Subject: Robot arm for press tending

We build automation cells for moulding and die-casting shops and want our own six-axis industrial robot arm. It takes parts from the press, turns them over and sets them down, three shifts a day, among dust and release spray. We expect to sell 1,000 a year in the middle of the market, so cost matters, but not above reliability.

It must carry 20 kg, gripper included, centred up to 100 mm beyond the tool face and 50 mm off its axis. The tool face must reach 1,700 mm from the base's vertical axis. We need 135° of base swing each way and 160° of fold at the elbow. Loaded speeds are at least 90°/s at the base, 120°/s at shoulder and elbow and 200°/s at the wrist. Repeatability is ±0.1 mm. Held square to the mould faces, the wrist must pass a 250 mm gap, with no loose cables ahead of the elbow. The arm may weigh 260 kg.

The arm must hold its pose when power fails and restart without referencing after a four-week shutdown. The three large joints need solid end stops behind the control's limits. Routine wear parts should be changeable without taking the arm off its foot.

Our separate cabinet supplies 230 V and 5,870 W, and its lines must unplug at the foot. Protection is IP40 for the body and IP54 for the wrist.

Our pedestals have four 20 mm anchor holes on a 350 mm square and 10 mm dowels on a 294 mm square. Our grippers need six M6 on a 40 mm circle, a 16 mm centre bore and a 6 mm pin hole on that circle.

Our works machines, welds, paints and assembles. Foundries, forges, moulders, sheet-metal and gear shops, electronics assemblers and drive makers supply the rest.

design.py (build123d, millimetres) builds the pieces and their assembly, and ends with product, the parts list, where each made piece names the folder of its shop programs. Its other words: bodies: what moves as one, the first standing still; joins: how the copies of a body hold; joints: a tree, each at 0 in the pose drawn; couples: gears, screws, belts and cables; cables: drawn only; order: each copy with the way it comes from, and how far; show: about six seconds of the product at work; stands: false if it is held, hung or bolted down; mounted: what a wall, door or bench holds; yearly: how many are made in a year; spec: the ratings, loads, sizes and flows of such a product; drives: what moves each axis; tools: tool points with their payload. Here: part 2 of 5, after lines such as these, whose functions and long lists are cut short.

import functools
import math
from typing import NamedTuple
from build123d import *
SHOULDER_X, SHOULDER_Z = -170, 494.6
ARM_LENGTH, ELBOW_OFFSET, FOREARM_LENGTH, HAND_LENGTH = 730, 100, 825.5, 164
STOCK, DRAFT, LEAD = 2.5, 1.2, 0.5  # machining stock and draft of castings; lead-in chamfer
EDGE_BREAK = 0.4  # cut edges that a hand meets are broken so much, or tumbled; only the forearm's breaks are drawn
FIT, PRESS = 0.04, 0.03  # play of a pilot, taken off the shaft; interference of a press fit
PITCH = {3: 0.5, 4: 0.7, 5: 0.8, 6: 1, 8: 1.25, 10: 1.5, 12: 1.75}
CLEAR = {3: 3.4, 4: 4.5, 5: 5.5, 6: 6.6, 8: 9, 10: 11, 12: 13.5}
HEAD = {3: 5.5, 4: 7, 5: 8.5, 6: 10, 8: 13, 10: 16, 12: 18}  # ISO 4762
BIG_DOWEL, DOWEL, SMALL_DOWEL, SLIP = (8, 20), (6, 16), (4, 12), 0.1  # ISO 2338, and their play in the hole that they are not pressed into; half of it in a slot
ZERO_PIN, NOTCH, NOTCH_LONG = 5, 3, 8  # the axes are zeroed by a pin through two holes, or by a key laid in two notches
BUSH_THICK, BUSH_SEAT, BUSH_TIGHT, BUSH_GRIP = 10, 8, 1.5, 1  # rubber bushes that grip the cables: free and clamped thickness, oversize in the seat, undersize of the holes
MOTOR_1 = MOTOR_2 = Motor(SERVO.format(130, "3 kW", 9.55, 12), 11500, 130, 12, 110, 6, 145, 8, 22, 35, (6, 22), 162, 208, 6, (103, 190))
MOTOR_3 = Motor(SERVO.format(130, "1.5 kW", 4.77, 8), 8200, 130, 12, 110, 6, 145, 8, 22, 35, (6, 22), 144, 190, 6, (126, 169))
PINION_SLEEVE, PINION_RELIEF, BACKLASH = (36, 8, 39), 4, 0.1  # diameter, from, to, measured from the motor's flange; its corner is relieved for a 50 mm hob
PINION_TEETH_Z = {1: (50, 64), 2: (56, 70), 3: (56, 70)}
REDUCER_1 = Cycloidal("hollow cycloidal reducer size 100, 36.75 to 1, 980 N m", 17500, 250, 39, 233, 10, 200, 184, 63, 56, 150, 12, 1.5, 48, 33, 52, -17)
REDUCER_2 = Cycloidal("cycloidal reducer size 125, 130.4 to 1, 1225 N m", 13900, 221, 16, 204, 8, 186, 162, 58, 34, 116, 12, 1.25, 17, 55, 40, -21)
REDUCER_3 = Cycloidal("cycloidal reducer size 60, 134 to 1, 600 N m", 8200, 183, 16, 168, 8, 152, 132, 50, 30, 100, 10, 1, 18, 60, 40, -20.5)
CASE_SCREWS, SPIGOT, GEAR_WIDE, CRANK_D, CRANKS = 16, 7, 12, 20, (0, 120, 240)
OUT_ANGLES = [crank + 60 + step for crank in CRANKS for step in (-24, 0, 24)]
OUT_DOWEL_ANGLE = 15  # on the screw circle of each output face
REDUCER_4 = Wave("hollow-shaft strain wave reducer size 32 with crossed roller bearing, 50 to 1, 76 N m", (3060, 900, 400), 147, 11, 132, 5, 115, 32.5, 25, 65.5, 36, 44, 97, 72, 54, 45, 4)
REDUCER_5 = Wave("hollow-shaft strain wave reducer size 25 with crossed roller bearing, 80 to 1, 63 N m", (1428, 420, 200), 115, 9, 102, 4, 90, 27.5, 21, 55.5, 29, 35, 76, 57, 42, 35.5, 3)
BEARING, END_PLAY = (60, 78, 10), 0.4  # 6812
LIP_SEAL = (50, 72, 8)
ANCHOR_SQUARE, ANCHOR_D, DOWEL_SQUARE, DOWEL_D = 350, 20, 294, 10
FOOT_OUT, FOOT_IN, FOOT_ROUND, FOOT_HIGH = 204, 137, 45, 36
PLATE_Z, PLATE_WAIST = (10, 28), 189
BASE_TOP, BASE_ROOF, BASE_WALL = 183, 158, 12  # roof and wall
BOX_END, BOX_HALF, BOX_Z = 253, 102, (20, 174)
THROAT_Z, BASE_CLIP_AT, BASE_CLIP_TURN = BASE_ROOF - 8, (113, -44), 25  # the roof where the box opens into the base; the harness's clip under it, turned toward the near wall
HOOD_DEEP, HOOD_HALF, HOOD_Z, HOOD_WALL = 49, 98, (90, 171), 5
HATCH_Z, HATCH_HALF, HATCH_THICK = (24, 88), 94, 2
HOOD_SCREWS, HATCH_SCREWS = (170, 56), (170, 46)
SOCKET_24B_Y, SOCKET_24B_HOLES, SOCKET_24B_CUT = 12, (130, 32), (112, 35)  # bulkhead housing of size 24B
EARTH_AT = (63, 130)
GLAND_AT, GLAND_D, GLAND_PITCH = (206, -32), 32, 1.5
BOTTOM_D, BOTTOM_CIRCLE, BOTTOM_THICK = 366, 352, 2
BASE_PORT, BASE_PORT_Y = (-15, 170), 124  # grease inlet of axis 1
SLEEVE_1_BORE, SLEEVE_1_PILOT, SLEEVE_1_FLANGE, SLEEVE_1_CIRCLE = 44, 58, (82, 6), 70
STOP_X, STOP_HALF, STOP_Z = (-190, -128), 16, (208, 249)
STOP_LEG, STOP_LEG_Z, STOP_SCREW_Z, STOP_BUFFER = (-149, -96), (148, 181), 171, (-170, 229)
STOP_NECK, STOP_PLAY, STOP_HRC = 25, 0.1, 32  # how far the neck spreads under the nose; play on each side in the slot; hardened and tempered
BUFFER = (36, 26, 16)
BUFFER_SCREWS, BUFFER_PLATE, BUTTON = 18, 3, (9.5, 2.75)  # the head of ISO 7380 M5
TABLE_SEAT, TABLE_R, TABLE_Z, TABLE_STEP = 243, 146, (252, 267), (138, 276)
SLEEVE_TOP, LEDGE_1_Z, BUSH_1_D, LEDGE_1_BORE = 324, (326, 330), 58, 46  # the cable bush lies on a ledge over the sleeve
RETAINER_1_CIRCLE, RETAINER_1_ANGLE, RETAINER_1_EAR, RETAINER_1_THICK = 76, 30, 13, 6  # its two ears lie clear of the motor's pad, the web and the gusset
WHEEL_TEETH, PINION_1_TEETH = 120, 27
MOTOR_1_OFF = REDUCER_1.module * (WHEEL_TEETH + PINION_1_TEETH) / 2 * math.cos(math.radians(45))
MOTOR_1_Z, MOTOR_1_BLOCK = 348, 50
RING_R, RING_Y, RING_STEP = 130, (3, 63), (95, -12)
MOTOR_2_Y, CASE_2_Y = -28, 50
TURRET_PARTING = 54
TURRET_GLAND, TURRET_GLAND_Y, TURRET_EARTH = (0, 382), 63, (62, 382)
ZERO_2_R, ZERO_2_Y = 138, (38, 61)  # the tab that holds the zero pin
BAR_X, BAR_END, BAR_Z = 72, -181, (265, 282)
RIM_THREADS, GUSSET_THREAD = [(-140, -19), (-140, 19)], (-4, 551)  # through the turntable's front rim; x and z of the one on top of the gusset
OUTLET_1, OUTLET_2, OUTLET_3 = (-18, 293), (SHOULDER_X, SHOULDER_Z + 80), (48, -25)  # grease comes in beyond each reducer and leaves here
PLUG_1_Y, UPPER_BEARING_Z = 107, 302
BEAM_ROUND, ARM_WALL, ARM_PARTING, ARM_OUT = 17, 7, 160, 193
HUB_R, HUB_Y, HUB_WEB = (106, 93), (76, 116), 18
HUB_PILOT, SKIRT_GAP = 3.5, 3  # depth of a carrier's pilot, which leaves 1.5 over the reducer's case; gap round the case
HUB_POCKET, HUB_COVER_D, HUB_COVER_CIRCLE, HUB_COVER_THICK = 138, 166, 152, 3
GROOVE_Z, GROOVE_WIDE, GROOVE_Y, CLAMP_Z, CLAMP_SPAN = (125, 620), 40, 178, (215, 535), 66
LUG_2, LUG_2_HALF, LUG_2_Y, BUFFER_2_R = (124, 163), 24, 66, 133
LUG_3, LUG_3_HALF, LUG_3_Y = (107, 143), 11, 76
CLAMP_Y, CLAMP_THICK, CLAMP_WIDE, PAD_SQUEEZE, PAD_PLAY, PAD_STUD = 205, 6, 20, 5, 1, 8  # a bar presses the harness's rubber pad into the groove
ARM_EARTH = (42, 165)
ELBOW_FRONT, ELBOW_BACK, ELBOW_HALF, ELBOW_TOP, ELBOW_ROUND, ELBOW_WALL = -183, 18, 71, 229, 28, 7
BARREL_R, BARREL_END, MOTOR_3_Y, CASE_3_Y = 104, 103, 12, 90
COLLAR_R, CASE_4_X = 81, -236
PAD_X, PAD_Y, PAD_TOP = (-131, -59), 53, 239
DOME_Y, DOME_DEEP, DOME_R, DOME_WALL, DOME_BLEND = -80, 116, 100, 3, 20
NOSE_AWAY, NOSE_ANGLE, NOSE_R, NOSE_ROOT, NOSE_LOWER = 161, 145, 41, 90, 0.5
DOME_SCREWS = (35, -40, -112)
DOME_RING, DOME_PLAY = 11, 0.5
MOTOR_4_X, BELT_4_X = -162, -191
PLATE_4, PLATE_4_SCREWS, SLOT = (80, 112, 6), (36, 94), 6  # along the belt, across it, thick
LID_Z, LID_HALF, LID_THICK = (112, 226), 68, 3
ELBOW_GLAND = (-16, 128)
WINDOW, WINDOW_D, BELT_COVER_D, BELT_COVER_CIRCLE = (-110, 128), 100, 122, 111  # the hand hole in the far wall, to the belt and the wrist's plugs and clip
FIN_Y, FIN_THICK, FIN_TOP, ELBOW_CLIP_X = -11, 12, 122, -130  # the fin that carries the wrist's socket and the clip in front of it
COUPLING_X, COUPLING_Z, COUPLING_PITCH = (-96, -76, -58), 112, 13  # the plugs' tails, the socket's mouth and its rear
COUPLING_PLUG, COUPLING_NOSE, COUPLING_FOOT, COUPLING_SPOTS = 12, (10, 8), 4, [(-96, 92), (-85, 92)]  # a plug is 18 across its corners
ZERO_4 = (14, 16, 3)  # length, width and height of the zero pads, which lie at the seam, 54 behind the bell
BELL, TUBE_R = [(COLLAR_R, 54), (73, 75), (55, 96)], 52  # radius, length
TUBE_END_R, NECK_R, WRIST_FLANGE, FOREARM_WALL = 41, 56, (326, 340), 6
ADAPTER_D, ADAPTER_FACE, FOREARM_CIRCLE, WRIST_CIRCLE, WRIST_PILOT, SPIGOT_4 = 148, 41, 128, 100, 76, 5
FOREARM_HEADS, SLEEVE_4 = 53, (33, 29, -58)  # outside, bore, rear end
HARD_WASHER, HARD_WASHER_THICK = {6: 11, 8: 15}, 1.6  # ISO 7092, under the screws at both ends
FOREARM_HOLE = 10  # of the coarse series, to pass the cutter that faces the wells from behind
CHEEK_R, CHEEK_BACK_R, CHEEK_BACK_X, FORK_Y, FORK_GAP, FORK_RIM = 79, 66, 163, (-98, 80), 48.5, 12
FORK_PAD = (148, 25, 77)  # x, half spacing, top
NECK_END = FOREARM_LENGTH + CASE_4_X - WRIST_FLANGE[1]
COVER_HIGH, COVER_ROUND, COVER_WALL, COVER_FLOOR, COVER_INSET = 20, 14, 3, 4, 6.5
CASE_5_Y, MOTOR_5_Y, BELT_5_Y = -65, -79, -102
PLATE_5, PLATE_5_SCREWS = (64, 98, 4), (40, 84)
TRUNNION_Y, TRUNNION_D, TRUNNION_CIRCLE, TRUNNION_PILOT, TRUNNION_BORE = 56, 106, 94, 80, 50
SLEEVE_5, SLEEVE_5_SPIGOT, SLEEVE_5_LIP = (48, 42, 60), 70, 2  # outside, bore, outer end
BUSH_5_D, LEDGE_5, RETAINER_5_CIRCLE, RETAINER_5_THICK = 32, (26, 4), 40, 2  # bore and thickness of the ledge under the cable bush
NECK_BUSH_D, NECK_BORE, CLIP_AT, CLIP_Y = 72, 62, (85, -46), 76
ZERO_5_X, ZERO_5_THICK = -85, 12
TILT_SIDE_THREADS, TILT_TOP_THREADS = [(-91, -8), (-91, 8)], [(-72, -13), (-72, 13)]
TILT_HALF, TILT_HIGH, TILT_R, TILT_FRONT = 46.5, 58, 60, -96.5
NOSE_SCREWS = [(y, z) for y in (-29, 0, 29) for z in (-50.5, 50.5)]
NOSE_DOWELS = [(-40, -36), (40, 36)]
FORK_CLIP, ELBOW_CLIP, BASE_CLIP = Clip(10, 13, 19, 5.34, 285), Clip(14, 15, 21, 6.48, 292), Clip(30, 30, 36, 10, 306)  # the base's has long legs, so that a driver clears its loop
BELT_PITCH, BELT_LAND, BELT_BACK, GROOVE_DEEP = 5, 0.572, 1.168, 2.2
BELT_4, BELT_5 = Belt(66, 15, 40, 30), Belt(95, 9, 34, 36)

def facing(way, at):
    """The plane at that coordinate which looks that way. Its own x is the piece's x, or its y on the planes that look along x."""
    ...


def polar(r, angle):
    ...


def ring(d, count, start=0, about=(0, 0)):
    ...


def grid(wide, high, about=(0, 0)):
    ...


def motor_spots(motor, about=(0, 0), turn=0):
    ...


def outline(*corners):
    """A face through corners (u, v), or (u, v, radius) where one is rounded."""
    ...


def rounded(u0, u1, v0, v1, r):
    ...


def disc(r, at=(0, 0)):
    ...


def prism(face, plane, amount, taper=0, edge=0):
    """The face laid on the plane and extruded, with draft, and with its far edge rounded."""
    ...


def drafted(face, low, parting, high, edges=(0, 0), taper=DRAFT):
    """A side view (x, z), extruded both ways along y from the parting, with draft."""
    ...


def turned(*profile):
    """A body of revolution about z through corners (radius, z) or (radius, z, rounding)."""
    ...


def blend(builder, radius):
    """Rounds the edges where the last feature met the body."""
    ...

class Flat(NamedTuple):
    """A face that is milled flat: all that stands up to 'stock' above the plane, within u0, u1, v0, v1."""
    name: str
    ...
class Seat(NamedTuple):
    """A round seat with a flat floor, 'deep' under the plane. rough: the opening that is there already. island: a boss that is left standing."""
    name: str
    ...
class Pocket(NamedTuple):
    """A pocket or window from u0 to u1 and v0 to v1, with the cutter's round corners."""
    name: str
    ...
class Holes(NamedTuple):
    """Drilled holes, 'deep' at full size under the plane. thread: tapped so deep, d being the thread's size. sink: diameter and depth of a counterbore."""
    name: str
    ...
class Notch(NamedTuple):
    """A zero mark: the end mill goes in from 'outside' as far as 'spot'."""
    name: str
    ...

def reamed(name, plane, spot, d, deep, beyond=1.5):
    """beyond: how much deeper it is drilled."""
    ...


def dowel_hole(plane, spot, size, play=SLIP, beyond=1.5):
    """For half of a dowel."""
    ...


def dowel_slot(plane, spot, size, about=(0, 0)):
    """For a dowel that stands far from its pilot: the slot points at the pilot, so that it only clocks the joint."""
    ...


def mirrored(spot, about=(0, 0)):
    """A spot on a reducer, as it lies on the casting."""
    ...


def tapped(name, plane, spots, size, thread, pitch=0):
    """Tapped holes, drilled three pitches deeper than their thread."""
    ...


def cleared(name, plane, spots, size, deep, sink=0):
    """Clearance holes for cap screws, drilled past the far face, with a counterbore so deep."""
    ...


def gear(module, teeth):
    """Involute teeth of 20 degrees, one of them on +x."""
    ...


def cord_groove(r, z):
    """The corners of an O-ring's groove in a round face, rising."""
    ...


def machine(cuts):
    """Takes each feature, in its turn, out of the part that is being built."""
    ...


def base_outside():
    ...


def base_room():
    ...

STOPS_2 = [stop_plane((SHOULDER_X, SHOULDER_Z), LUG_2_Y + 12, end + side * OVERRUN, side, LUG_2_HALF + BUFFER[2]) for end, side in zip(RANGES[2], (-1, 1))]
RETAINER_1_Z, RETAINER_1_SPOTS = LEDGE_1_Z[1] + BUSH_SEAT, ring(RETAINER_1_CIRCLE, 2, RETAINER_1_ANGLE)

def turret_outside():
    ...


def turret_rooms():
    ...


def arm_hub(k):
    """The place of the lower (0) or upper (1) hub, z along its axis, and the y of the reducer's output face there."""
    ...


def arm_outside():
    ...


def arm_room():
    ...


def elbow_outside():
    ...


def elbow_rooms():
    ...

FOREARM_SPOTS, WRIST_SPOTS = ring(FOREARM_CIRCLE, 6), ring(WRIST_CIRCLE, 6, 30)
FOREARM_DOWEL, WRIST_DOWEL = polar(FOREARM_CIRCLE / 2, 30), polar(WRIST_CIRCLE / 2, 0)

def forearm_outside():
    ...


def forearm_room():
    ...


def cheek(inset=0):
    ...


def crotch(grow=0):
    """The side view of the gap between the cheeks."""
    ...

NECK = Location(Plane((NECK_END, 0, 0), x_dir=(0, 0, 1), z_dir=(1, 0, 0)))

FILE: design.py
@functools.cache
def fork_outside():
    x, half, top = FORK_PAD
    with BuildPart() as fork:
        add(drafted(cheek(-1.5), FORK_Y[0] - STOCK, 0, FORK_Y[1] + STOCK, taper=1))
        add(NECK * turned((0, -60), (NECK_R + 1, -60), (NECK_R, STOCK), (0, STOCK)))
        blend(fork, 5)
        add(prism(rounded(x - 9, x + 9, -half, half, 2), facing("+Z", 65), top - 66.5))
        for y in (-half, half):
            add(prism(disc(14.5, (x, y)), facing("+Z", 65), top + STOCK - 65, 6))
            blend(fork, 1.5)
        add(prism(outline((-76, -19), (-76, 19), (-90, 12, 3), (-90, -12, 3)), facing("-Y", -FORK_GAP), ZERO_5_THICK))  # zero tab
        add(fork_gap(), mode=Mode.SUBTRACT)
    return fork.part


def fork_gap():
    with BuildPart(mode=Mode.PRIVATE) as gap:
        add(prism(crotch(), facing("-Y", FORK_GAP), 2 * FORK_GAP))
        fillet([e for e in gap.edges() if abs(e.center().Y) > FORK_GAP - 0.1 and e.center().X > 60], 4)
    return gap.part


@functools.cache
def fork_room():
    wall = TRUNNION_Y
    with BuildPart() as room:
        add(prism(cheek(FORK_RIM), facing("-Y", FORK_Y[1] + 20), FORK_Y[1] - FORK_Y[0] + 40))
        add(prism(crotch(9), facing("-Y", wall + STOCK), 2 * (wall + STOCK)), mode=Mode.SUBTRACT)
        for side in (-1, 1):  # shelves of the motor plate
            add(prism(rounded(114, 186, side * 52 - 18, side * 52 + 18, 4), facing("-Y", MOTOR_5_Y + 11), 11 + STOCK), mode=Mode.SUBTRACT)
        add(prism(rounded(CLIP_AT[0] - 8, CLIP_AT[0] + 8, -CHEEK_R, CLIP_AT[1] + 22, 6), facing("-Y", CLIP_Y), CLIP_Y - wall), mode=Mode.SUBTRACT)  # boss of the cable clip
        add(prism(disc(REDUCER_5.body / 2 - 3), facing("-Y", -FORK_GAP + 10), 30))
        add(prism(disc(TRUNNION_PILOT / 2 - 3), facing("-Y", FORK_GAP - 10), -30))
        add(NECK * turned((0, -70), (40, -70), (40, -30), (NECK_BORE / 2, -21), (NECK_BORE / 2, 30), (0, 30)))
    return room.part


@functools.cache
def tilt_outside():
    lean = TILT_HALF * math.tan(math.radians(DRAFT))
    front = outline((-TILT_HALF, lean - TILT_HIGH, 8), (0, -TILT_HIGH), (TILT_HALF, lean - TILT_HIGH, 8), (TILT_HALF, TILT_HIGH - lean, 8), (0, TILT_HIGH), (-TILT_HALF, TILT_HIGH - lean, 8))
    with BuildPart() as body:
        add(prism(front, facing("+X", 0), TILT_FRONT - STOCK))
        add(drafted(disc(TILT_R), -TILT_HALF - STOCK, 0, TILT_HALF + STOCK))
    return body.part


@functools.cache
def tilt_room():
    with BuildPart() as room:
        add(prism(rounded(-34, 32, -44, 44, 5), facing("+X", 0), TILT_FRONT - 25))
        add(prism(disc(52), facing("-Y", 32), 66))
        add(prism(disc(33), facing("-Y", 30), -40))
    return room.part


HOOD_MID = sum(HOOD_Z) / 2


@functools.cache
def hood_outside():
    return prism(rounded(-HOOD_HALF, HOOD_HALF, *HOOD_Z, 10), facing("+X", -STOCK), HOOD_DEEP + 2 + STOCK, 1.5, 4)


def hood_room():
    return prism(rounded(-77, 77, HOOD_Z[0] + HOOD_WALL, HOOD_Z[1] - HOOD_WALL, 8), facing("+X", -STOCK), HOOD_DEEP - 8 + STOCK, 2, 4)


# ================================================================ castings as machined
def out_spots(reducer):
    return [polar(reducer.out_circle / 2, a) for a in OUT_ANGLES]


def out_dowel(reducer):
    return polar(reducer.out_circle / 2, OUT_DOWEL_ANGLE)


def case_dowel(reducer):
    return polar(reducer.circle / 2, 180 / CASE_SCREWS)


def case_seat(reducer, plane, about=(0, 0), rough=0):
    """The spigot's bore, the threads and the dowel's slot for a cycloidal reducer's case."""
    deep = reducer.screw + 8.5
    return [Seat("spigot bore", plane, reducer.body, SPIGOT + 1, [about], rough, LEAD * 2),
            Holes("case screws", plane, ring(reducer.circle, CASE_SCREWS, 0, about), reducer.screw, deep + 2 * PITCH[reducer.screw], deep),
            dowel_slot(plane, mirrored(case_dowel(reducer), about), DOWEL, about)]


def motor_seat(motor, plane, about=(0, 0), turn=0):
    return [Seat("motor pilot", plane, motor.pilot, motor.pilot_high + 1, [about], motor.pilot - 6, LEAD * 2),
            tapped("motor screws", plane, motor_spots(motor, about, turn), motor.screw, 15)]


def grease_thread(plane, spots, deep):
    """M10 x 1, for a plug to DIN 908."""
    return Holes("grease port", plane, spots, 10, deep, 14, pitch=1)


def grease_port(plane, spot, deep):
    """With a spot face 1.5 under the plane."""
    return [Seat("grease port face", plane.offset(4), 18, 5.5, [spot]), grease_thread(plane.offset(-1.5), [spot], deep)]


def gland_seat(plane, spot, face, wall):
    return [Seat("gland face", plane.offset(3), face, 3, [spot]), Holes("gland", plane, [spot], GLAND_D, wall + 4, wall, pitch=GLAND_PITCH)]


def earth_face(plane, spot):
    """Left bare of paint, for a ring lug."""
    return Seat("earth face", plane.offset(3), 24, 3, [spot])


HATCH_MID = sum(HATCH_Z) / 2
HOOD_SPOTS, HATCH_SPOTS = grid(*HOOD_SCREWS, (0, HOOD_MID)), grid(*HATCH_SCREWS, (0, HATCH_MID))
CARRIER_1_Z = TABLE_SEAT - REDUCER_1.long
STOP_SPOTS, BOTTOM_SPOTS = [(side * STOP_HALF / 2, STOP_SCREW_Z) for side in (-1, 1)], ring(BOTTOM_CIRCLE, 6)
BASE_CLIP_SPOTS = ring(2 * BASE_CLIP.screw, 1, BASE_CLIP_TURN - 90, BASE_CLIP_AT)


def base_cuts():
    top, roof, rear = facing("+Z", BASE_TOP), facing("-Z", BASE_ROOF), facing("+X", BOX_END)
    corners = [(x, y, x + FOOT_OUT - FOOT_IN + 4, y + FOOT_OUT - FOOT_IN + 4) for x in (-FOOT_OUT - 2, FOOT_IN - 2) for y in (-FOOT_OUT - 2, FOOT_IN - 2)]
    return {
        "+Z": [Seat("top face", top.offset(STOCK + 0.5), 256, STOCK + 0.5, rough=SLEEVE_1_PILOT - 2 * STOCK),
               Seat("carrier pilot", top, REDUCER_1.carrier, BASE_TOP - CARRIER_1_Z, rough=SLEEVE_1_PILOT - 2 * STOCK, lead=LEAD),
               cleared("carrier screws", facing("+Z", CARRIER_1_Z), out_spots(REDUCER_1), REDUCER_1.out_screw, CARRIER_1_Z - BASE_ROOF + STOCK),
               dowel_slot(facing("+Z", CARRIER_1_Z), mirrored(out_dowel(REDUCER_1)), BIG_DOWEL),
               Holes("corner reliefs", top, [(STOP_LEG[1] - 3, side * (STOP_HALF - 3)) for side in (-1, 1)], 10, BASE_TOP - STOP_LEG_Z[0]),
               Pocket("slot of the stop block", top, (STOP_LEG[0] - 6, STOP_LEG[1], -STOP_HALF, STOP_HALF), BASE_TOP - STOP_LEG_Z[0], 6.5),
               *gland_seat(facing("+Z", BOX_Z[1] + 2), GLAND_AT, 52, 14)],
        "-Z": [*[Flat("foot", facing("-Z", 0), (x0, x1, y0, y1)) for x0, y0, x1, y1 in corners],
               Holes("anchor holes", facing("-Z", 0), grid(ANCHOR_SQUARE, ANCHOR_SQUARE), ANCHOR_D, FOOT_HIGH + 1),
               Holes("dowel holes", facing("-Z", 0), grid(DOWEL_SQUARE, DOWEL_SQUARE), DOWEL_D, FOOT_HIGH + 3, reamed=FOOT_HIGH + 1),
               Seat("seat of the screw heads", roof.offset(STOCK + 0.5), REDUCER_1.out_circle + 26, STOCK + 0.5, rough=SLEEVE_1_PILOT - 2 * STOCK),
               Seat("sleeve pilot", roof, SLEEVE_1_PILOT, CARRIER_1_Z - BASE_ROOF + 1, rough=SLEEVE_1_PILOT - 2 * STOCK, lead=LEAD * 2),
               tapped("sleeve screws", roof, ring(SLEEVE_1_CIRCLE, 4, 45), 4, 8), tapped("bottom cover screws", facing("-Z", PLATE_Z[0]), BOTTOM_SPOTS, 5, 9.5)],
        "+Y": grease_port(facing("+Y", BASE_PORT_Y), BASE_PORT, BASE_PORT_Y - 22),
        "+X": [Flat("rear face", rear, (-BOX_HALF - 2, BOX_HALF + 2, BOX_Z[0] - 2, BOX_Z[1] + 2)),
               tapped("connector box and earth screws", rear, [*HOOD_SPOTS, EARTH_AT], 6, 11.5), tapped("battery cover screws", rear, HATCH_SPOTS, 4, 10)],
        "jig": [tapped("stop block screws", facing("-X", STOP_LEG[1]), STOP_SPOTS, 8, 14.5), tapped("clip screw", facing("-Z", THROAT_Z), BASE_CLIP_SPOTS, 5, 11)]}


def casting(outside, rooms, cuts):
    with BuildPart() as part:
        add(outside)
        for room in rooms:
            add(room, mode=Mode.SUBTRACT)
        for setup in cuts.values():
            machine(setup)
    return part.part


def make_base():
    return casting(base_outside(), [base_room()], base_cuts())


SHOULDER = (SHOULDER_X, SHOULDER_Z)
BUFFER_2_SPOTS = [(BUFFER_2_R + side * BUFFER_SCREWS / 2, 0) for side in (-1, 1)]


def buffer_seat(plane):
    """The lug is cut from the side, down to 1 from the shoulder ring."""
    top = Plane(plane.origin + Vector(0, BUFFER[1] / 2 + 2, 0), x_dir=plane.x_dir, z_dir=(0, 1, 0))
    side = top.y_dir.dot(plane.z_dir)
    return Pocket("buffer seat", top, (BUFFER_2_R - 33, BUFFER_2_R + 30, *sorted((0, 18 * side))), BUFFER[1] + 3, 8)


BEARING_1_TOP = UPPER_BEARING_Z + BEARING[2] + END_PLAY
SEAL_1_TOP = BEARING_1_TOP + LIP_SEAL[2] + 1


def turret_cuts():
    seat, pad, case, motor_at = facing("-Z", TABLE_SEAT), facing("+Z", MOTOR_1_Z), facing("+Y", CASE_2_Y), (MOTOR_1_OFF, -MOTOR_1_OFF)
    over, cored = MOTOR_1_Z + STOCK + 0.5, LEDGE_1_BORE - 2 * STOCK
    return {
        "+Y": [Seat("case seat", facing("+Y", RING_Y[1]), REDUCER_2.outside + 2, RING_Y[1] - CASE_2_Y, [SHOULDER], 180),
               *case_seat(REDUCER_2, case, SHOULDER, 180), *[buffer_seat(plane) for plane in STOPS_2], *grease_port(facing("+Y", PLUG_1_Y), OUTLET_1, 16),
               *gland_seat(facing("+Y", TURRET_GLAND_Y), TURRET_GLAND, 52, 20), earth_face(facing("+Y", TURRET_GLAND_Y), TURRET_EARTH),
               tapped("earth screw", facing("+Y", TURRET_GLAND_Y), [TURRET_EARTH], 6, 11.5),
               reamed("zero pin", facing("+Y", ZERO_2_Y[1]), (SHOULDER_X, SHOULDER_Z + ZERO_2_R), ZERO_PIN, ZERO_2_Y[1] - ZERO_2_Y[0] + 1)],
        "-Y": [Seat("motor pad", facing("-Y", MOTOR_2_Y - STOCK - 0.5), 184, STOCK + 0.5, [SHOULDER], 104), *motor_seat(MOTOR_2, facing("-Y", MOTOR_2_Y), SHOULDER),
               *grease_port(facing("-Y", RING_STEP[1]), OUTLET_2, 16)],
        "-Z": [Seat("case seat", seat.offset(STOCK + 0.5), REDUCER_1.outside + 6, STOCK + 0.5, rough=194), *case_seat(REDUCER_1, seat, rough=194),
               Seat("bearing seat", facing("-Z", 299), BEARING[1] + FIT, BEARING_1_TOP - 299, rough=66, lead=LEAD),
               Seat("seal seat", facing("-Z", BEARING_1_TOP), LIP_SEAL[1], SEAL_1_TOP - BEARING_1_TOP, rough=cored, lead=LEAD),
               Seat("way of the sleeve", facing("-Z", SEAL_1_TOP), LIP_SEAL[0] + 4, LEDGE_1_Z[0] - SEAL_1_TOP, rough=cored),
               Notch("zero mark", facing("-Z", TABLE_Z[0]), (LEAD - TABLE_R, 0), (-TABLE_R - 4, 0))],
        "+Z": [Seat("motor pad", pad.offset(STOCK + 0.5), 180, STOCK + 0.5, [motor_at], 104), *motor_seat(MOTOR_1, pad, motor_at),
               Seat("way of the cables", facing("+Z", over), LEDGE_1_BORE, over - LEDGE_1_Z[0] + 1, rough=cored),
               Seat("seat of the cable bush", facing("+Z", over), BUSH_1_D, over - LEDGE_1_Z[1], rough=LEDGE_1_BORE),
               Seat("seat of an ear", facing("+Z", RETAINER_1_Z + STOCK + 0.5), RETAINER_1_EAR + 11, STOCK + 0.5, RETAINER_1_SPOTS)],
        "jig": [*[tapped("buffer screws", plane, BUFFER_2_SPOTS, 5, 9) for plane in STOPS_2], tapped("retainer screws", facing("+Z", RETAINER_1_Z), RETAINER_1_SPOTS, 5, 8),
                tapped("rim threads", facing("-Z", TABLE_Z[0]), RIM_THREADS, 5, TABLE_Z[1] - TABLE_Z[0] + 2 * PITCH[5]), tapped("gusset thread", facing("+Z", GUSSET_THREAD[1]), [(GUSSET_THREAD[0], TURRET_PARTING)], 8, 14),
                tapped("bar ends", facing("-Y", BAR_END), [(x, sum(BAR_Z) / 2) for x in (-BAR_X, BAR_X)], 6, 12)]}


def make_turret():
    return casting(turret_outside(), turret_rooms(), turret_cuts())


HUBS = [(0, 0), (0, ARM_LENGTH)]
BUFFER_3_AT = (LUG_3_Y + BUFFER[1] / 2, ARM_LENGTH - sum(LUG_3) / 2)
BUFFER_3_SPOTS = [(BUFFER_3_AT[0], BUFFER_3_AT[1] + side * BUFFER_SCREWS / 2) for side in (-1, 1)]
CLAMP_SPOTS = [(side * CLAMP_SPAN / 2, z) for z in CLAMP_Z for side in (-1, 1)]
HUB_COVER_SPOTS = [spot for hub in HUBS for spot in ring(HUB_COVER_CIRCLE, 4, 45, hub)]


def arm_cuts():
    """Every face of a hub that a reducer's case or its screws run past is cut from the same zero as the carrier's seat."""
    inner, outer, drilled = [Flat("end of the lug", facing("-Y", LUG_2_Y), (-LUG_2_HALF - 1, LUG_2_HALF + 1, *LUG_2))], [], []
    for k, (reducer, hub) in enumerate(zip((REDUCER_2, REDUCER_3), HUBS)):
        seat, spots = arm_hub(k)[1], [(x, z + hub[1]) for x, z in out_spots(reducer)]
        rim, floor, skirt = HUB_Y[k], seat - HUB_PILOT, reducer.body + 2 * SKIRT_GAP
        inner += [Seat("skirt rim", facing("-Y", rim - STOCK - 0.5), 2 * HUB_R[k] + 2, STOCK + 0.5, [hub], skirt - 2 * STOCK),
                  Seat("skirt", facing("-Y", rim), skirt, floor - rim - STOCK - 0.5, [hub], skirt - 2 * STOCK - 4),
                  Seat("floor over the case", facing("-Y", floor - STOCK - 0.5), skirt, STOCK + 0.5, [hub], reducer.carrier - 2 * STOCK),
                  Seat("carrier pilot", facing("-Y", floor), reducer.carrier, HUB_PILOT, [hub], lead=LEAD)]
        drilled += [cleared("carrier screws", facing("-Y", seat), spots, reducer.out_screw, HUB_WEB), dowel_hole(facing("-Y", seat), mirrored(out_dowel(reducer), hub), BIG_DOWEL, -PRESS, 0)]
        outer += [Seat("cover seat", facing("+Y", ARM_OUT + 11), HUB_COVER_D + 1, 11, [hub], HUB_POCKET),
                  Seat("seat of a screw head", facing("+Y", seat + HUB_WEB + STOCK + 0.5), HEAD[reducer.out_screw] + 2, STOCK + 0.5, [*spots, hub]),
                  Flat("clamp pad", facing("+Y", CLAMP_Y), (-47, 47, CLAMP_Z[k] - 16, CLAMP_Z[k] + 16))]
    for side in (-1, 1):
        within = (*sorted((side * LUG_3_HALF, side * (LUG_3_HALF + 18))), ARM_LENGTH - LUG_3[1] - 14, ARM_LENGTH - LUG_3[0] + 11)
        inner.append(Pocket("buffer seat", facing("-Y", LUG_3_Y), within, BUFFER[1] + 1, 8))
    inner.append(Notch("zero mark", facing("-Y", HUB_Y[1]), (HUB_R[1] - 1, ARM_LENGTH), (HUB_R[1] + 4, ARM_LENGTH)))
    outer.append(earth_face(facing("+Y", CLAMP_Y), ARM_EARTH))
    return {"+Y": outer, "-Y": inner,
            "jig": [*drilled, tapped("cover screws", facing("+Y", ARM_OUT), HUB_COVER_SPOTS, 5, 13), tapped("clamp screws", facing("+Y", CLAMP_Y), CLAMP_SPOTS, 5, 15),
                    tapped("earth screw", facing("+Y", CLAMP_Y), [ARM_EARTH], 6, 12),
                    reamed("zero pin", facing("-Y", LUG_2_Y), (0, ZERO_2_R), ZERO_PIN, 15, 0), tapped("buffer screws", facing("+X", LUG_3_HALF), BUFFER_3_SPOTS, 5, 2 * LUG_3_HALF + 1.6),
                    *[grease_thread(facing("+Y", arm_hub(k)[1] + HUB_WEB), [hub], HUB_WEB + 1) for k, hub in enumerate(HUBS)]]}


def make_lower_arm():
    return casting(arm_outside(), [arm_room()], arm_cuts())


MOTOR_4_Z = ELBOW_OFFSET + BELT_4.centres
LID_SPOTS = [(y, z) for y in (-40, 0, 40) for z in (LID_Z[0] + 6.5, LID_Z[1] - 6.5)]
PLATE_4_SPOTS = grid(*PLATE_4_SCREWS[::-1], (0, MOTOR_4_Z))
BELT_COVER_SPOTS = ring(BELT_COVER_CIRCLE, 4, 45, WINDOW)
DOME_RING_R, GLAND_3_Y, PLUG_3_X = DOME_R - DOME_WALL - DOME_PLAY, ELBOW_HALF + 2, 99


def radial(angle, r):
    """The plane of a dome screw, which looks away from axis 3."""
    x, z = polar(1, angle)
    return Plane((r * x, DOME_Y - DOME_RING / 2, r * z), x_dir=(0, 1, 0), z_dir=(x, 0, z))


def elbow_cuts():
    collar, ring_top, axis_4, pads = facing("-X", CASE_4_X), facing("-Y", DOME_Y - DOME_RING), (0, ELBOW_OFFSET), facing("+X", MOTOR_4_X - PLATE_4[2])
    nose = Plane((0, DOME_Y - STOCK - 0.5, 0), x_dir=(polar(1, NOSE_ANGLE)[0], 0, polar(1, NOSE_ANGLE)[1]), z_dir=(0, -1, 0))
    return {
        "-Y": [Seat("rim of the ring", ring_top.offset(STOCK + 0.5), 2 * DOME_R + 6, STOCK + 0.5, rough=180),
               Seat("dome ring", ring_top, 2 * DOME_R + 46, DOME_RING, island=2 * DOME_RING_R),
               Pocket("seat of the dome's nose", nose, (DOME_RING_R + 2, NOSE_AWAY + NOSE_R + 3, -100, 100), STOCK + 0.5, 25),
               Seat("motor seat", facing("-Y", MOTOR_3_Y - STOCK - 0.5), 172, STOCK + 0.5, rough=104), *motor_seat(MOTOR_3, facing("-Y", MOTOR_3_Y), turn=NOSE_ANGLE)],
        "+Y": [Seat("case seat", facing("+Y", BARREL_END), REDUCER_3.outside + 2, BARREL_END - CASE_3_Y, rough=146), *case_seat(REDUCER_3, facing("+Y", CASE_3_Y), rough=146),
               Notch("zero mark", facing("+Y", BARREL_END), (BARREL_R - 2, 0), (BARREL_R + 4, 0)), *gland_seat(facing("+Y", GLAND_3_Y), ELBOW_GLAND, 48, 12),
               Seat("seat of the belt cover", facing("+Y", GLAND_3_Y + 3), BELT_COVER_D + 3, 3, [WINDOW], WINDOW_D), tapped("belt cover screws", facing("+Y", GLAND_3_Y), BELT_COVER_SPOTS, 4, 11)],
        "-X": [Seat("collar face", collar.offset(STOCK + 0.5), 2 * COLLAR_R + 10, STOCK + 0.5, [axis_4], 109),
               Seat("reducer bore", collar, REDUCER_4.body, REDUCER_4.depth + 1.5, [axis_4], 109, LEAD * 2),
               tapped("reducer screws", collar, ring(REDUCER_4.circle, 12, 15, axis_4), REDUCER_4.screw, 11), dowel_hole(collar, (0, ELBOW_OFFSET + REDUCER_4.circle / 2), SMALL_DOWEL),
               Notch("zero mark", collar, *[(0, ELBOW_OFFSET + COLLAR_R + ZERO_4[2] + out) for out in (0, 4)])],
        "+X": [Pocket("lid face", facing("+X", ELBOW_BACK + STOCK + 0.5), (-125, 125, LID_Z[0] - 4, ELBOW_TOP + 26), STOCK + 0.5, 25),
               tapped("lid screws", facing("+X", ELBOW_BACK), LID_SPOTS, 4, 12.5),
               Pocket("pads of the motor plate", pads.offset(STOCK + 0.5), (-60.5, 60.5, MOTOR_4_Z - 50, MOTOR_4_Z + 34), STOCK + 0.5, 25),
               tapped("plate screws", pads, PLATE_4_SPOTS, 5, 10.5), *grease_port(facing("+X", PLUG_3_X), OUTLET_3, 20)],
        "+Z": [*[Flat("top pad", facing("+Z", PAD_TOP), (x - 11, x + 11, -PAD_Y - 11, PAD_Y + 11)) for x in PAD_X],
               tapped("top pads", facing("+Z", PAD_TOP), [(x, y) for x in PAD_X for y in (-PAD_Y, PAD_Y)], 8, 12)],
        "jig": [*[tapped("dome screw", radial(a, DOME_RING_R), [(0, 0)], 4, 7.5) for a in DOME_SCREWS], tapped("socket screws", facing("+Y", FIN_Y), COUPLING_SPOTS, 4, FIN_THICK + 2 * PITCH[4]),
                tapped("clip screw", facing("+Y", FIN_Y), [(ELBOW_CLIP_X, COUPLING_Z - ELBOW_CLIP.screw)], 5, FIN_THICK + 2 * PITCH[5])]}


def make_elbow_housing():
    return casting(elbow_outside(), elbow_rooms(), elbow_cuts())

def forearm_cuts():
    (back, face), mouth = WRIST_FLANGE, facing("-Z", 1)
    return {
        "-Z": [Seat("rim", mouth.offset(STOCK + 0.5), 2 * COLLAR_R + 10, STOCK + 0.5, rough=ADAPTER_D - 2 * STOCK),
               Seat("room of the reducer", mouth, ADAPTER_D + 3, ADAPTER_FACE - 9, rough=ADAPTER_D - 2 * STOCK),
               Seat("adapter seat", facing("-Z", ADAPTER_FACE - 8), ADAPTER_D, 8, rough=104, lead=LEAD),
               Holes("adapter screws", facing("-Z", ADAPTER_FACE), FOREARM_SPOTS, FOREARM_HOLE, FOREARM_HEADS - ADAPTER_FACE + 2),
               dowel_hole(facing("-Z", ADAPTER_FACE), FOREARM_DOWEL, DOWEL), Notch("zero mark", mouth, *[(COLLAR_R + ZERO_4[2] + out, 0) for out in (0, 4)])],
        "+Z": [Seat("spigot face", facing("+Z", face + SPIGOT_4 + STOCK + 0.5), WRIST_PILOT + 10, STOCK + 0.5, rough=62),
               Seat("wrist face and spigot", facing("+Z", face + SPIGOT_4), 2 * NECK_R + 8, SPIGOT_4, island=WRIST_PILOT - FIT),
               cleared("wrist screws", facing("+Z", face), WRIST_SPOTS, 6, face - back + 1.5), dowel_hole(facing("+Z", face), WRIST_DOWEL, DOWEL)],
        "under": [Seat("seat of the screw heads", facing("-Z", back - 3), 2 * NECK_R + 2, 3, island=WRIST_CIRCLE - HARD_WASHER[6] - 1)],
        "bell": [Seat("wells", facing("+Z", BELL[-1][1]), HARD_WASHER[8] + 0.25, BELL[-1][1] - FOREARM_HEADS, FOREARM_SPOTS)]}


def make_forearm():
    cuts = forearm_cuts()
    on_well = lambda p: p.Z > FOREARM_HEADS + 1 and any(abs(math.dist((p.X, p.Y), spot) - cuts["bell"][0].d / 2) < 0.02 for spot in FOREARM_SPOTS)
    with BuildPart() as forearm:
        add(casting(forearm_outside(), [forearm_room()], cuts))
        chamfer(forearm.edges().filter_by(GeomType.CIRCLE).filter_by_position(Axis.Z, WRIST_FLANGE[0] - 0.1, WRIST_FLANGE[0] + 0.1).sort_by(SortBy.RADIUS)[-1], EDGE_BREAK)  # the back of the flange
        chamfer([e for e in forearm.edges() if e.geom_type != GeomType.LINE and on_well(e @ 0.5)], EDGE_BREAK)  # the mouths of the wells, broken by hand: no cutter reaches them
    return forearm.part


COVER_SPOTS = [*[polar(CHEEK_R - COVER_INSET, a) for a in (90, 180, 270)], *[ring(2 * (CHEEK_BACK_R - COVER_INSET), 4, 0, (CHEEK_BACK_X, 0))[k] for k in (0, 1, 3)]]
PLATE_5_SPOTS = grid(*PLATE_5_SCREWS, (BELT_5.centres, 0))


def fork_cuts():
    near, far, neck, seat = facing("-Y", FORK_Y[0]), facing("+Y", FORK_Y[1]), facing("+X", NECK_END), facing("-Y", CASE_5_Y + REDUCER_5.flange)
    side, trunnion, shelves = (-CHEEK_R - 3, CHEEK_BACK_X + CHEEK_BACK_R + 3, -CHEEK_R - 3, CHEEK_R + 3), facing("+Y", TRUNNION_Y), facing("-Y", MOTOR_5_Y)
    x, half, top = FORK_PAD
    return {
        "-Y": [Flat("cover face", near, side), tapped("cover screws", near, COVER_SPOTS, 4, 9.5),
               Seat("reducer seat", seat.offset(STOCK + 0.5), REDUCER_5.outside + 4, STOCK + 0.5, rough=84),
               Seat("reducer bore", seat, REDUCER_5.body, 9, rough=84, lead=LEAD), tapped("reducer screws", seat, ring(REDUCER_5.circle, 12, 15), REDUCER_5.screw, 9),
               dowel_hole(seat, (REDUCER_5.circle / 2, 0), SMALL_DOWEL), reamed("zero pin", facing("-Y", -FORK_GAP - ZERO_5_THICK), (ZERO_5_X, 0), ZERO_PIN, ZERO_5_THICK + 1),
               Pocket("shelves of the motor plate", shelves.offset(STOCK + 0.5), (BELT_5.centres - 36, BELT_5.centres + 36, -50.5, 50.5), STOCK + 0.5, 9),
               tapped("plate screws", shelves, PLATE_5_SPOTS, 5, 12.6)],
        "+Y": [Flat("cover face", far, side), tapped("cover screws", far, COVER_SPOTS, 4, 9.5),
               Seat("trunnion seat", trunnion.offset(STOCK + 0.5), TRUNNION_D + 4, STOCK + 0.5, rough=74),
               Seat("trunnion bore", trunnion, TRUNNION_PILOT, 9, rough=74, lead=LEAD), tapped("trunnion screws", trunnion, ring(TRUNNION_CIRCLE, 6), 4, 9),
               tapped("clip screw", facing("+Y", CLIP_Y), [(CLIP_AT[0], CLIP_AT[1] + FORK_CLIP.screw)], 5, 11)],
        "+X": [Seat("neck face", neck.offset(STOCK + 0.5), 2 * NECK_R + 6, STOCK + 0.5, rough=NECK_BORE), Seat("pilot", neck, WRIST_PILOT, SPIGOT_4 + 1, rough=NECK_BORE, lead=LEAD * 2),
               Seat("seat of the cable bush", neck.offset(-SPIGOT_4 - 1), NECK_BUSH_D, BUSH_SEAT - 1, rough=NECK_BORE),
               tapped("wrist screws", neck, [(y, z) for z, y in WRIST_SPOTS], 6, 16.5), dowel_hole(neck, WRIST_DOWEL[::-1], DOWEL, -PRESS)],
        "+Z": [Flat("top pad", facing("+Z", top), (x - 16, x + 16, -half - 16, half + 16)), tapped("top pads", facing("+Z", top), [(x, -half), (x, half)], 6, 10)]}


def make_wrist_fork():
    return casting(fork_outside(), [fork_room()], fork_cuts())


OUTPUT_5_Y = CASE_5_Y + REDUCER_5.out_z
TILT_WEB = 7


def tilt_cuts():
    near, far, front = facing("-Y", -TILT_HALF), facing("+Y", TILT_HALF), facing("-X", TILT_FRONT)
    side = (-TILT_R - 2, TILT_R + 2, -TILT_R - 2, TILT_R + 2)
    return {
        "+Y": [Flat("far side", far, side), Seat("bearing seat", far, BEARING[1] - PRESS, BEARING[2] + SLEEVE_5_LIP, rough=66, lead=LEAD),
               Seat("sleeve seat", far.offset(-BEARING[2] - SLEEVE_5_LIP), SLEEVE_5_SPIGOT, 4, rough=66),
               Seat("seat of the screw heads", facing("+Y", -33), REDUCER_5.out_circle + 9, -33 - OUTPUT_5_Y - TILT_WEB)],
        "-Y": [Flat("near side", near, side), Seat("output pilot", near, REDUCER_5.out_d, OUTPUT_5_Y + TILT_HALF, lead=LEAD),
               Seat("way of the input shaft", facing("-Y", OUTPUT_5_Y), REDUCER_5.shaft + 3, TILT_WEB + 1),
               cleared("output screws", facing("-Y", OUTPUT_5_Y), ring(REDUCER_5.out_circle, 12), REDUCER_5.screw, TILT_WEB),
               dowel_hole(facing("-Y", OUTPUT_5_Y), mirrored(out_dowel(REDUCER_5)), SMALL_DOWEL, -PRESS), reamed("zero pin", near, (ZERO_5_X, 0), ZERO_PIN, 7),
               tapped("side threads", near, TILT_SIDE_THREADS, 3, 6)],
        "-X": [Flat("front face", front, (-TILT_HALF - 1, TILT_HALF + 1, -TILT_HIGH - 1, TILT_HIGH + 1)), tapped("nose screws", front, NOSE_SCREWS, 4, 10),
               Holes("dowels", front, NOSE_DOWELS, SMALL_DOWEL[0] - PRESS, 8.5, reamed=7)],
        "jig": [tapped("top threads", facing("+Z", TILT_HIGH), TILT_TOP_THREADS, 4, 7)]}


def make_tilt_body():
    return casting(tilt_outside(), [tilt_room()], tilt_cuts())


SOCKET_24B_SPOTS = grid(*SOCKET_24B_HOLES, (SOCKET_24B_Y, HOOD_MID))
HOOD_SINK = 19


def hood_cuts():
    rear, (wide, high) = facing("+X", HOOD_DEEP), SOCKET_24B_CUT
    face = (-HOOD_HALF - 1, HOOD_HALF + 1, HOOD_Z[0] - 1, HOOD_Z[1] + 1)
    return {"-X": [Flat("joint face", facing("-X", 0), face)],
            "+X": [Flat("rear face", rear, face), cleared("box screws", rear, HOOD_SPOTS, 6, HOOD_DEEP - 0.8, HOOD_SINK),
                   Pocket("connector window", rear, (SOCKET_24B_Y - wide / 2, SOCKET_24B_Y + wide / 2, HOOD_MID - high / 2, HOOD_MID + high / 2), 10, 3),
                   tapped("connector screws", rear, SOCKET_24B_SPOTS, 4, 10)]}


def make_connector_box():
    return casting(hood_outside(), [hood_room()], hood_cuts())


# ================================================================ turned and milled pieces
def finished(profile, cuts):
    """A turned blank with its milled and drilled features."""
    with BuildPart() as part:
        add(turned(*profile))
        machine(cuts)
    return part.part


def stop_outline():
    (nose, heel), (back, toe) = STOP_X, STOP_LEG
    low, high = STOP_LEG_Z
    return [(nose, STOP_Z[0]), (back - STOP_NECK, STOP_Z[0], 9), (back, high, 9), (back, low + 14), (back + 14, low), (toe, low), (toe, high), (heel, high + 12, 9),
            (heel, TABLE_SEAT - 6), (heel - 8, STOP_Z[1]), (nose, STOP_Z[1])]


BUFFER_1_SPOTS = [(STOP_BUFFER[0] + side * BUFFER_SCREWS / 2, STOP_BUFFER[1]) for side in (-1, 1)]


def stop_cuts():
    return {"-Y": [tapped("buffer screws", facing("-Y", -STOP_HALF + STOP_PLAY), BUFFER_1_SPOTS, 5, 9)], "+Y": [tapped("buffer screws", facing("+Y", STOP_HALF - STOP_PLAY), BUFFER_1_SPOTS, 5, 9)],
            "+Z": [Notch("zero mark", facing("+Z", STOP_Z[1]), (STOP_X[1] - 30, 0), (STOP_X[1] + 4, 0), NOTCH / 2)],
            "jig": [cleared("block screws", facing("-X", STOP_LEG[0]), STOP_SPOTS, 8, STOP_LEG[1] - STOP_LEG[0])]}


def make_stop_block():
    """Its neck is 32 by 32. The drive's peak torque, 14.4 kN on a buffer, stresses it to 300 MPa; it yields at 800."""
    with BuildPart() as block:
        with BuildSketch(Plane.XZ):
            add(outline(*stop_outline()))
        extrude(amount=STOP_HALF - STOP_PLAY, both=True)
        for setup in stop_cuts().values():
            machine(setup)
    return block.part


def pinion_neck(module, teeth):
    return min(module * (teeth / 2 - 1.25) - 0.3, 13)


def pinion_profile(axis, grind=0):
    """Sleeve, neck for the hob's run-out, and the blank of the teeth. The bore ends in a chip groove for the broach."""
    (module, teeth), (d, mouth, shoulder), (start, end), bore, deep = PINIONS[axis], PINION_SLEEVE, PINION_TEETH_Z[axis], MOTOR_2.shaft / 2 + 0.01 - grind, MOTOR_2.shaft_long
    tip, neck, hole = module * (teeth / 2 + 1), pinion_neck(module, teeth), CLEAR[MOTOR_2.end_screw] / 2
    corner = [(d / 2, shoulder - PINION_RELIEF), (d / 2 - PINION_RELIEF, shoulder)] if tip < d / 2 else [(d / 2, shoulder)]
    return [(bore + 1, mouth), (d / 2 - LEAD, mouth), (d / 2, mouth + LEAD), *corner, (neck, shoulder), (neck, start), (tip, start), (tip, end), (hole, end),
            (hole, deep), (KEYWAY_TO + 0.4, deep), (KEYWAY_TO + 0.4, deep - 3), (bore, deep - 3), (bore, mouth + 1)]


KEYWAY_TO = MOTOR_2.shaft / 2 + 2.8  # DIN 6885, 6 x 6
PINIONS = {1: (REDUCER_1.module, PINION_1_TEETH), 2: (REDUCER_2.module, REDUCER_2.sun), 3: (REDUCER_3.module, REDUCER_3.sun)}


def cut_teeth(module, teeth, z0, z1):
    add(prism(disc(module * (teeth / 2 + 2)).cut(gear(module, teeth)).face(), facing("+Z", z0), z1 - z0), mode=Mode.SUBTRACT)


def pinion(axis):
    with BuildPart() as part:
        add(turned(*pinion_profile(axis)))
        with BuildSketch(Plane.XY.offset(PINION_SLEEVE[1])):
            Rectangle(KEYWAY_TO, MOTOR_2.key[0], align=(Align.MIN, Align.CENTER))
        extrude(amount=MOTOR_2.shaft_long - 2 - PINION_SLEEVE[1], mode=Mode.SUBTRACT)
        cut_teeth(*PINIONS[axis], *PINION_TEETH_Z[axis])
    return part.part


def make_axis_1_pinion():
    return pinion(1)


def make_axis_2_pinion():
    return pinion(2)


def make_axis_3_pinion():
    return pinion(3)


# The centre gear stands upright, measured from the lower bearing's underside.
CENTRE_Z = TABLE_SEAT - 9
CENTRE_LONG = UPPER_BEARING_Z + BEARING[2] - CENTRE_Z
SUN_Z, WHEEL_Z, CENTRE_BORE = (13, 26), (52, 63), 53  # a 50 mm hob runs out between the two


def centre_gear_profile(grind=0):
    m, wide, floating, journal = REDUCER_1.module, BEARING[2], BEARING[0] / 2 + grind, (BEARING[0] + PRESS) / 2 + grind
    sun, wheel, shoulder, bore = m * (REDUCER_1.sun / 2 + 1), m * (WHEEL_TEETH / 2 + 1), BEARING[0] / 2 + 2.5, CENTRE_BORE / 2
    return [(bore, 0), (floating - LEAD, 0), (floating, LEAD), (floating, wide), (shoulder, wide), (shoulder, SUN_Z[0]), (sun, SUN_Z[0]), (sun, SUN_Z[1]), (shoulder, SUN_Z[1]), (shoulder, WHEEL_Z[0]), (wheel, WHEEL_Z[0]),
            (wheel, WHEEL_Z[1]), (shoulder, WHEEL_Z[1]), (shoulder, CENTRE_LONG - wide), (journal, CENTRE_LONG - wide), (journal, CENTRE_LONG - LEAD), (journal - LEAD, CENTRE_LONG), (bore, CENTRE_LONG)]


def make_centre_gear():
    with BuildPart() as part:
        add(turned(*centre_gear_profile()))
        cut_teeth(REDUCER_1.module, REDUCER_1.sun, *SUN_Z)
        cut_teeth(REDUCER_1.module, WHEEL_TEETH, *WHEEL_Z)
    return part.part


SLEEVE_1_CORD_Z, SLEEVE_1_STEP = 4, 8.5


def sleeve_1_profile():
    """From the seat of its flange, under the base's roof."""
    (d, thick), bore, pilot, tube, top = SLEEVE_1_FLANGE, SLEEVE_1_BORE / 2, (SLEEVE_1_PILOT - FIT) / 2, LIP_SEAL[0] / 2, SLEEVE_TOP - BASE_ROOF
    return [(bore + 2, -thick), (d / 2, -thick), (d / 2, 0), (pilot, 0), *cord_groove(pilot, SLEEVE_1_CORD_Z), (pilot, SLEEVE_1_STEP - 1), (pilot - 1, SLEEVE_1_STEP), (tube, SLEEVE_1_STEP), (tube, top - 3), (tube - 1, top), (bore + 1, top), (bore, top - 1), (bore, 2 - thick)]


def sleeve_1_cuts():
    return [cleared("flange screws", facing("-Z", -SLEEVE_1_FLANGE[1]), ring(SLEEVE_1_CIRCLE, 4, 45), 4, SLEEVE_1_FLANGE[1])]


def make_base_sleeve():
    return finished(sleeve_1_profile(), sleeve_1_cuts())


SLEEVE_4_CIRCLE, SLEEVE_4_THICK = 46, 4


def sleeve_4_profile():
    """From the adapter's face."""
    tube, bore, end = SLEEVE_4[0] / 2 - 0.1, SLEEVE_4[1] / 2, SLEEVE_4[2] - ADAPTER_FACE
    return [(bore + LEAD, end), (tube - LEAD, end), (tube, end + LEAD), (tube, 0), (28, 0), (28, SLEEVE_4_THICK), (bore + 2, SLEEVE_4_THICK), (bore, SLEEVE_4_THICK - 2), (bore, end + LEAD)]


def sleeve_4_cuts():
    return [cleared("flange screws", facing("+Z", SLEEVE_4_THICK), ring(SLEEVE_4_CIRCLE, 3), 3, SLEEVE_4_THICK)]


def make_forearm_sleeve():
    return finished(sleeve_4_profile(), sleeve_4_cuts())


ADAPTER_WEB, ADAPTER_PLAY = 6, 0.12


def adapter_profile():
    seat, r, pilot, bore = REDUCER_4.out_z, (ADAPTER_D - ADAPTER_PLAY) / 2, REDUCER_4.out_d / 2, SLEEVE_4[0] / 2
    return [(bore, seat + 2), (REDUCER_4.shaft / 2 + 2, seat + 2), (REDUCER_4.shaft / 2 + 2, seat), (pilot, seat), (pilot, seat - 3 + LEAD), (pilot + LEAD, seat - 3), (r - LEAD, seat - 3), (r, seat - 3 + LEAD),
            (r, ADAPTER_FACE - 1), (r - 1, ADAPTER_FACE), (bore + LEAD, ADAPTER_FACE), (bore, ADAPTER_FACE - LEAD)]


def adapter_cuts():
    face, thick = facing("+Z", ADAPTER_FACE), ADAPTER_FACE - REDUCER_4.out_z
    return [cleared("output screws", face, ring(REDUCER_4.out_circle, 12), REDUCER_4.screw, thick, thick - ADAPTER_WEB), tapped("forearm screws", face, FOREARM_SPOTS, 8, thick + 5.5),
            tapped("sleeve screws", face, ring(SLEEVE_4_CIRCLE, 3), 3, 7), dowel_hole(face, FOREARM_DOWEL, DOWEL, -PRESS),
            reamed("output dowel", face, out_dowel(REDUCER_4), SMALL_DOWEL[0] - PRESS, thick + 1)]


def make_forearm_adapter():
    return finished(adapter_profile(), adapter_cuts())


PULLEY_PILOT, PULLEY_HOLE, TIP_ROUND, RIM_STOCK = 3, 3.3, 0.5, 2


def pulley_tip(teeth):
    return teeth * BELT_PITCH / math.tau - BELT_LAND


def groove_circle(teeth):
    return 2 * (pulley_tip(teeth) - GROOVE_DEEP) + PULLEY_HOLE


def pulley_rim(teeth, hollow=PULLEY_HOLE / 2):
    """The teeth of an HTD 5M pulley: round grooves of that radius, which flare into rounded tips and are 4.3 wide at the mouth."""
    tip, middle = pulley_tip(teeth), groove_circle(teeth) / 2
    corner = tip - TIP_ROUND
    half = math.degrees(math.acos((middle ** 2 + corner ** 2 - (PULLEY_HOLE / 2 + TIP_ROUND) ** 2) / (2 * middle * corner)))
    knee, top = Vector(polar(corner, half)), Vector(polar(tip, half))  # the centre of a tip's rounding, and where that meets the tip circle
    centre = Vector(knee.X + math.sqrt((hollow + TIP_ROUND) ** 2 - knee.Y ** 2), 0)
    flank = knee + (centre - knee).normalized() * TIP_ROUND
    rounding = [flank, knee + (flank + top - knee * 2).normalized() * TIP_ROUND, top]
    low = [Vector(p.X, -p.Y) for p in rounding[::-1]]
    arcs = [low, [low[2], centre - Vector(hollow, 0), flank], rounding, [top, Vector(polar(tip, 180 / teeth)), Vector(polar(tip, 360 / teeth - half))]]
    return Face(Wire([Edge.make_three_point_arc(*[p.rotate(Axis.Z, 360 * k / teeth) for p in arc]) for k in range(teeth) for arc in arcs]))


def cut_grooves(teeth, z0, z1):
    add(prism(disc(pulley_tip(teeth) + RIM_STOCK + 0.5).cut(pulley_rim(teeth)).face(), facing("+Z", z0), z1 - z0), mode=Mode.SUBTRACT)


def pulley_profile(reducer, belt):
    """The blank, from the face that sits on the reducer's input shaft."""
    tip, web, far, bore, pilot = pulley_tip(belt.driven) + RIM_STOCK, reducer.in_screw + 3, belt.wide + 2 - PULLEY_PILOT, reducer.bore / 2, reducer.in_d / 2
    return [(bore, 0), (pilot, 0), (pilot, LEAD - PULLEY_PILOT), (pilot + LEAD, -PULLEY_PILOT), (tip, -PULLEY_PILOT), (tip, far), (pilot - 0.2, far), (pilot - 0.2, web), (bore, web)]


def pulley_screw_holes(reducer):
    return cleared("hub screws", facing("+Z", reducer.in_screw + 3), ring(reducer.in_circle, 6), reducer.in_screw, reducer.in_screw + 3)


def pulley(reducer, belt):
    with BuildPart() as part:
        add(turned(*pulley_profile(reducer, belt)))
        machine([pulley_screw_holes(reducer)])
        cut_grooves(belt.driven, -PULLEY_PILOT, belt.wide + 2 - PULLEY_PILOT)
    return part.part


def make_axis_4_pulley():
    return pulley(REDUCER_4, BELT_4)


def make_axis_5_pulley():
    return pulley(REDUCER_5, BELT_5)


TRUNNION_THICK, TRUNNION_PLAY = 6, 0.1


def trunnion_profile(grind=0):
    """From its seat in the fork; the journal points to -z, and slides in the bearing."""
    bore, pilot, journal, shoulder, side = TRUNNION_BORE / 2, (TRUNNION_PILOT - TRUNNION_PLAY) / 2, (BEARING[0] - FIT) / 2 + grind, BEARING[0] / 2 + 2.5, TILT_HALF + END_PLAY - TRUNNION_Y
    end, step = side - END_PLAY - BEARING[2], FORK_GAP + 0.5 - TRUNNION_Y
    return [(bore + 1, end), (journal - 1, end), (journal, end + 1), (journal, side), (shoulder, side), (shoulder, step), (pilot - LEAD, step), (pilot, step + LEAD), (pilot, 0), (TRUNNION_D / 2, 0),
            (TRUNNION_D / 2, TRUNNION_THICK), (bore + 3, TRUNNION_THICK), (bore, TRUNNION_THICK - 3), (bore, end + 1)]


def trunnion_cuts():
    return [cleared("flange screws", facing("+Z", TRUNNION_THICK), ring(TRUNNION_CIRCLE, 6), 4, TRUNNION_THICK)]


def make_trunnion():
    return finished(trunnion_profile(), trunnion_cuts())


SLEEVE_5_END, RETAINER_5_SPOTS = SLEEVE_5[2] - TILT_HALF + BEARING[2], ring(RETAINER_5_CIRCLE, 3)


def sleeve_5_profile():
    """From the inner face of the bearing, whose outer ring clamps its lip. It turns with the tilt body, and keeps the cables off the trunnion."""
    tube, bore, end, spigot, lip = SLEEVE_5[0] / 2, SLEEVE_5[1] / 2, SLEEVE_5_END, SLEEVE_5_SPIGOT / 2 + PRESS, BEARING[1] / 2 - 0.2
    low, seat, bush, ledge = -SLEEVE_5_LIP - 2.5, end - BUSH_SEAT, BUSH_5_D / 2, LEDGE_5[0] / 2
    return [(bore + 1, low), (spigot - LEAD, low), (spigot, low + LEAD), (spigot, -SLEEVE_5_LIP), (lip, -SLEEVE_5_LIP), (lip, 0), (tube, 0), (tube, end - LEAD), (tube - LEAD, end),
            (bush + LEAD, end), (bush, end - LEAD), (bush, seat), (ledge, seat), (ledge, seat - LEDGE_5[1] + 1), (ledge + 1, seat - LEDGE_5[1]), (bore, seat - LEDGE_5[1]), (bore, low + 1)]


def sleeve_5_cuts():
    return [Seat("relief of the inner ring", facing("+Z", 0), BEARING[1] - 6, 0.8, island=SLEEVE_5[0] + 2), tapped("retainer screws", facing("+Z", SLEEVE_5_END), RETAINER_5_SPOTS, 3, 7)]


def make_wrist_sleeve():
    return finished(sleeve_5_profile(), sleeve_5_cuts())
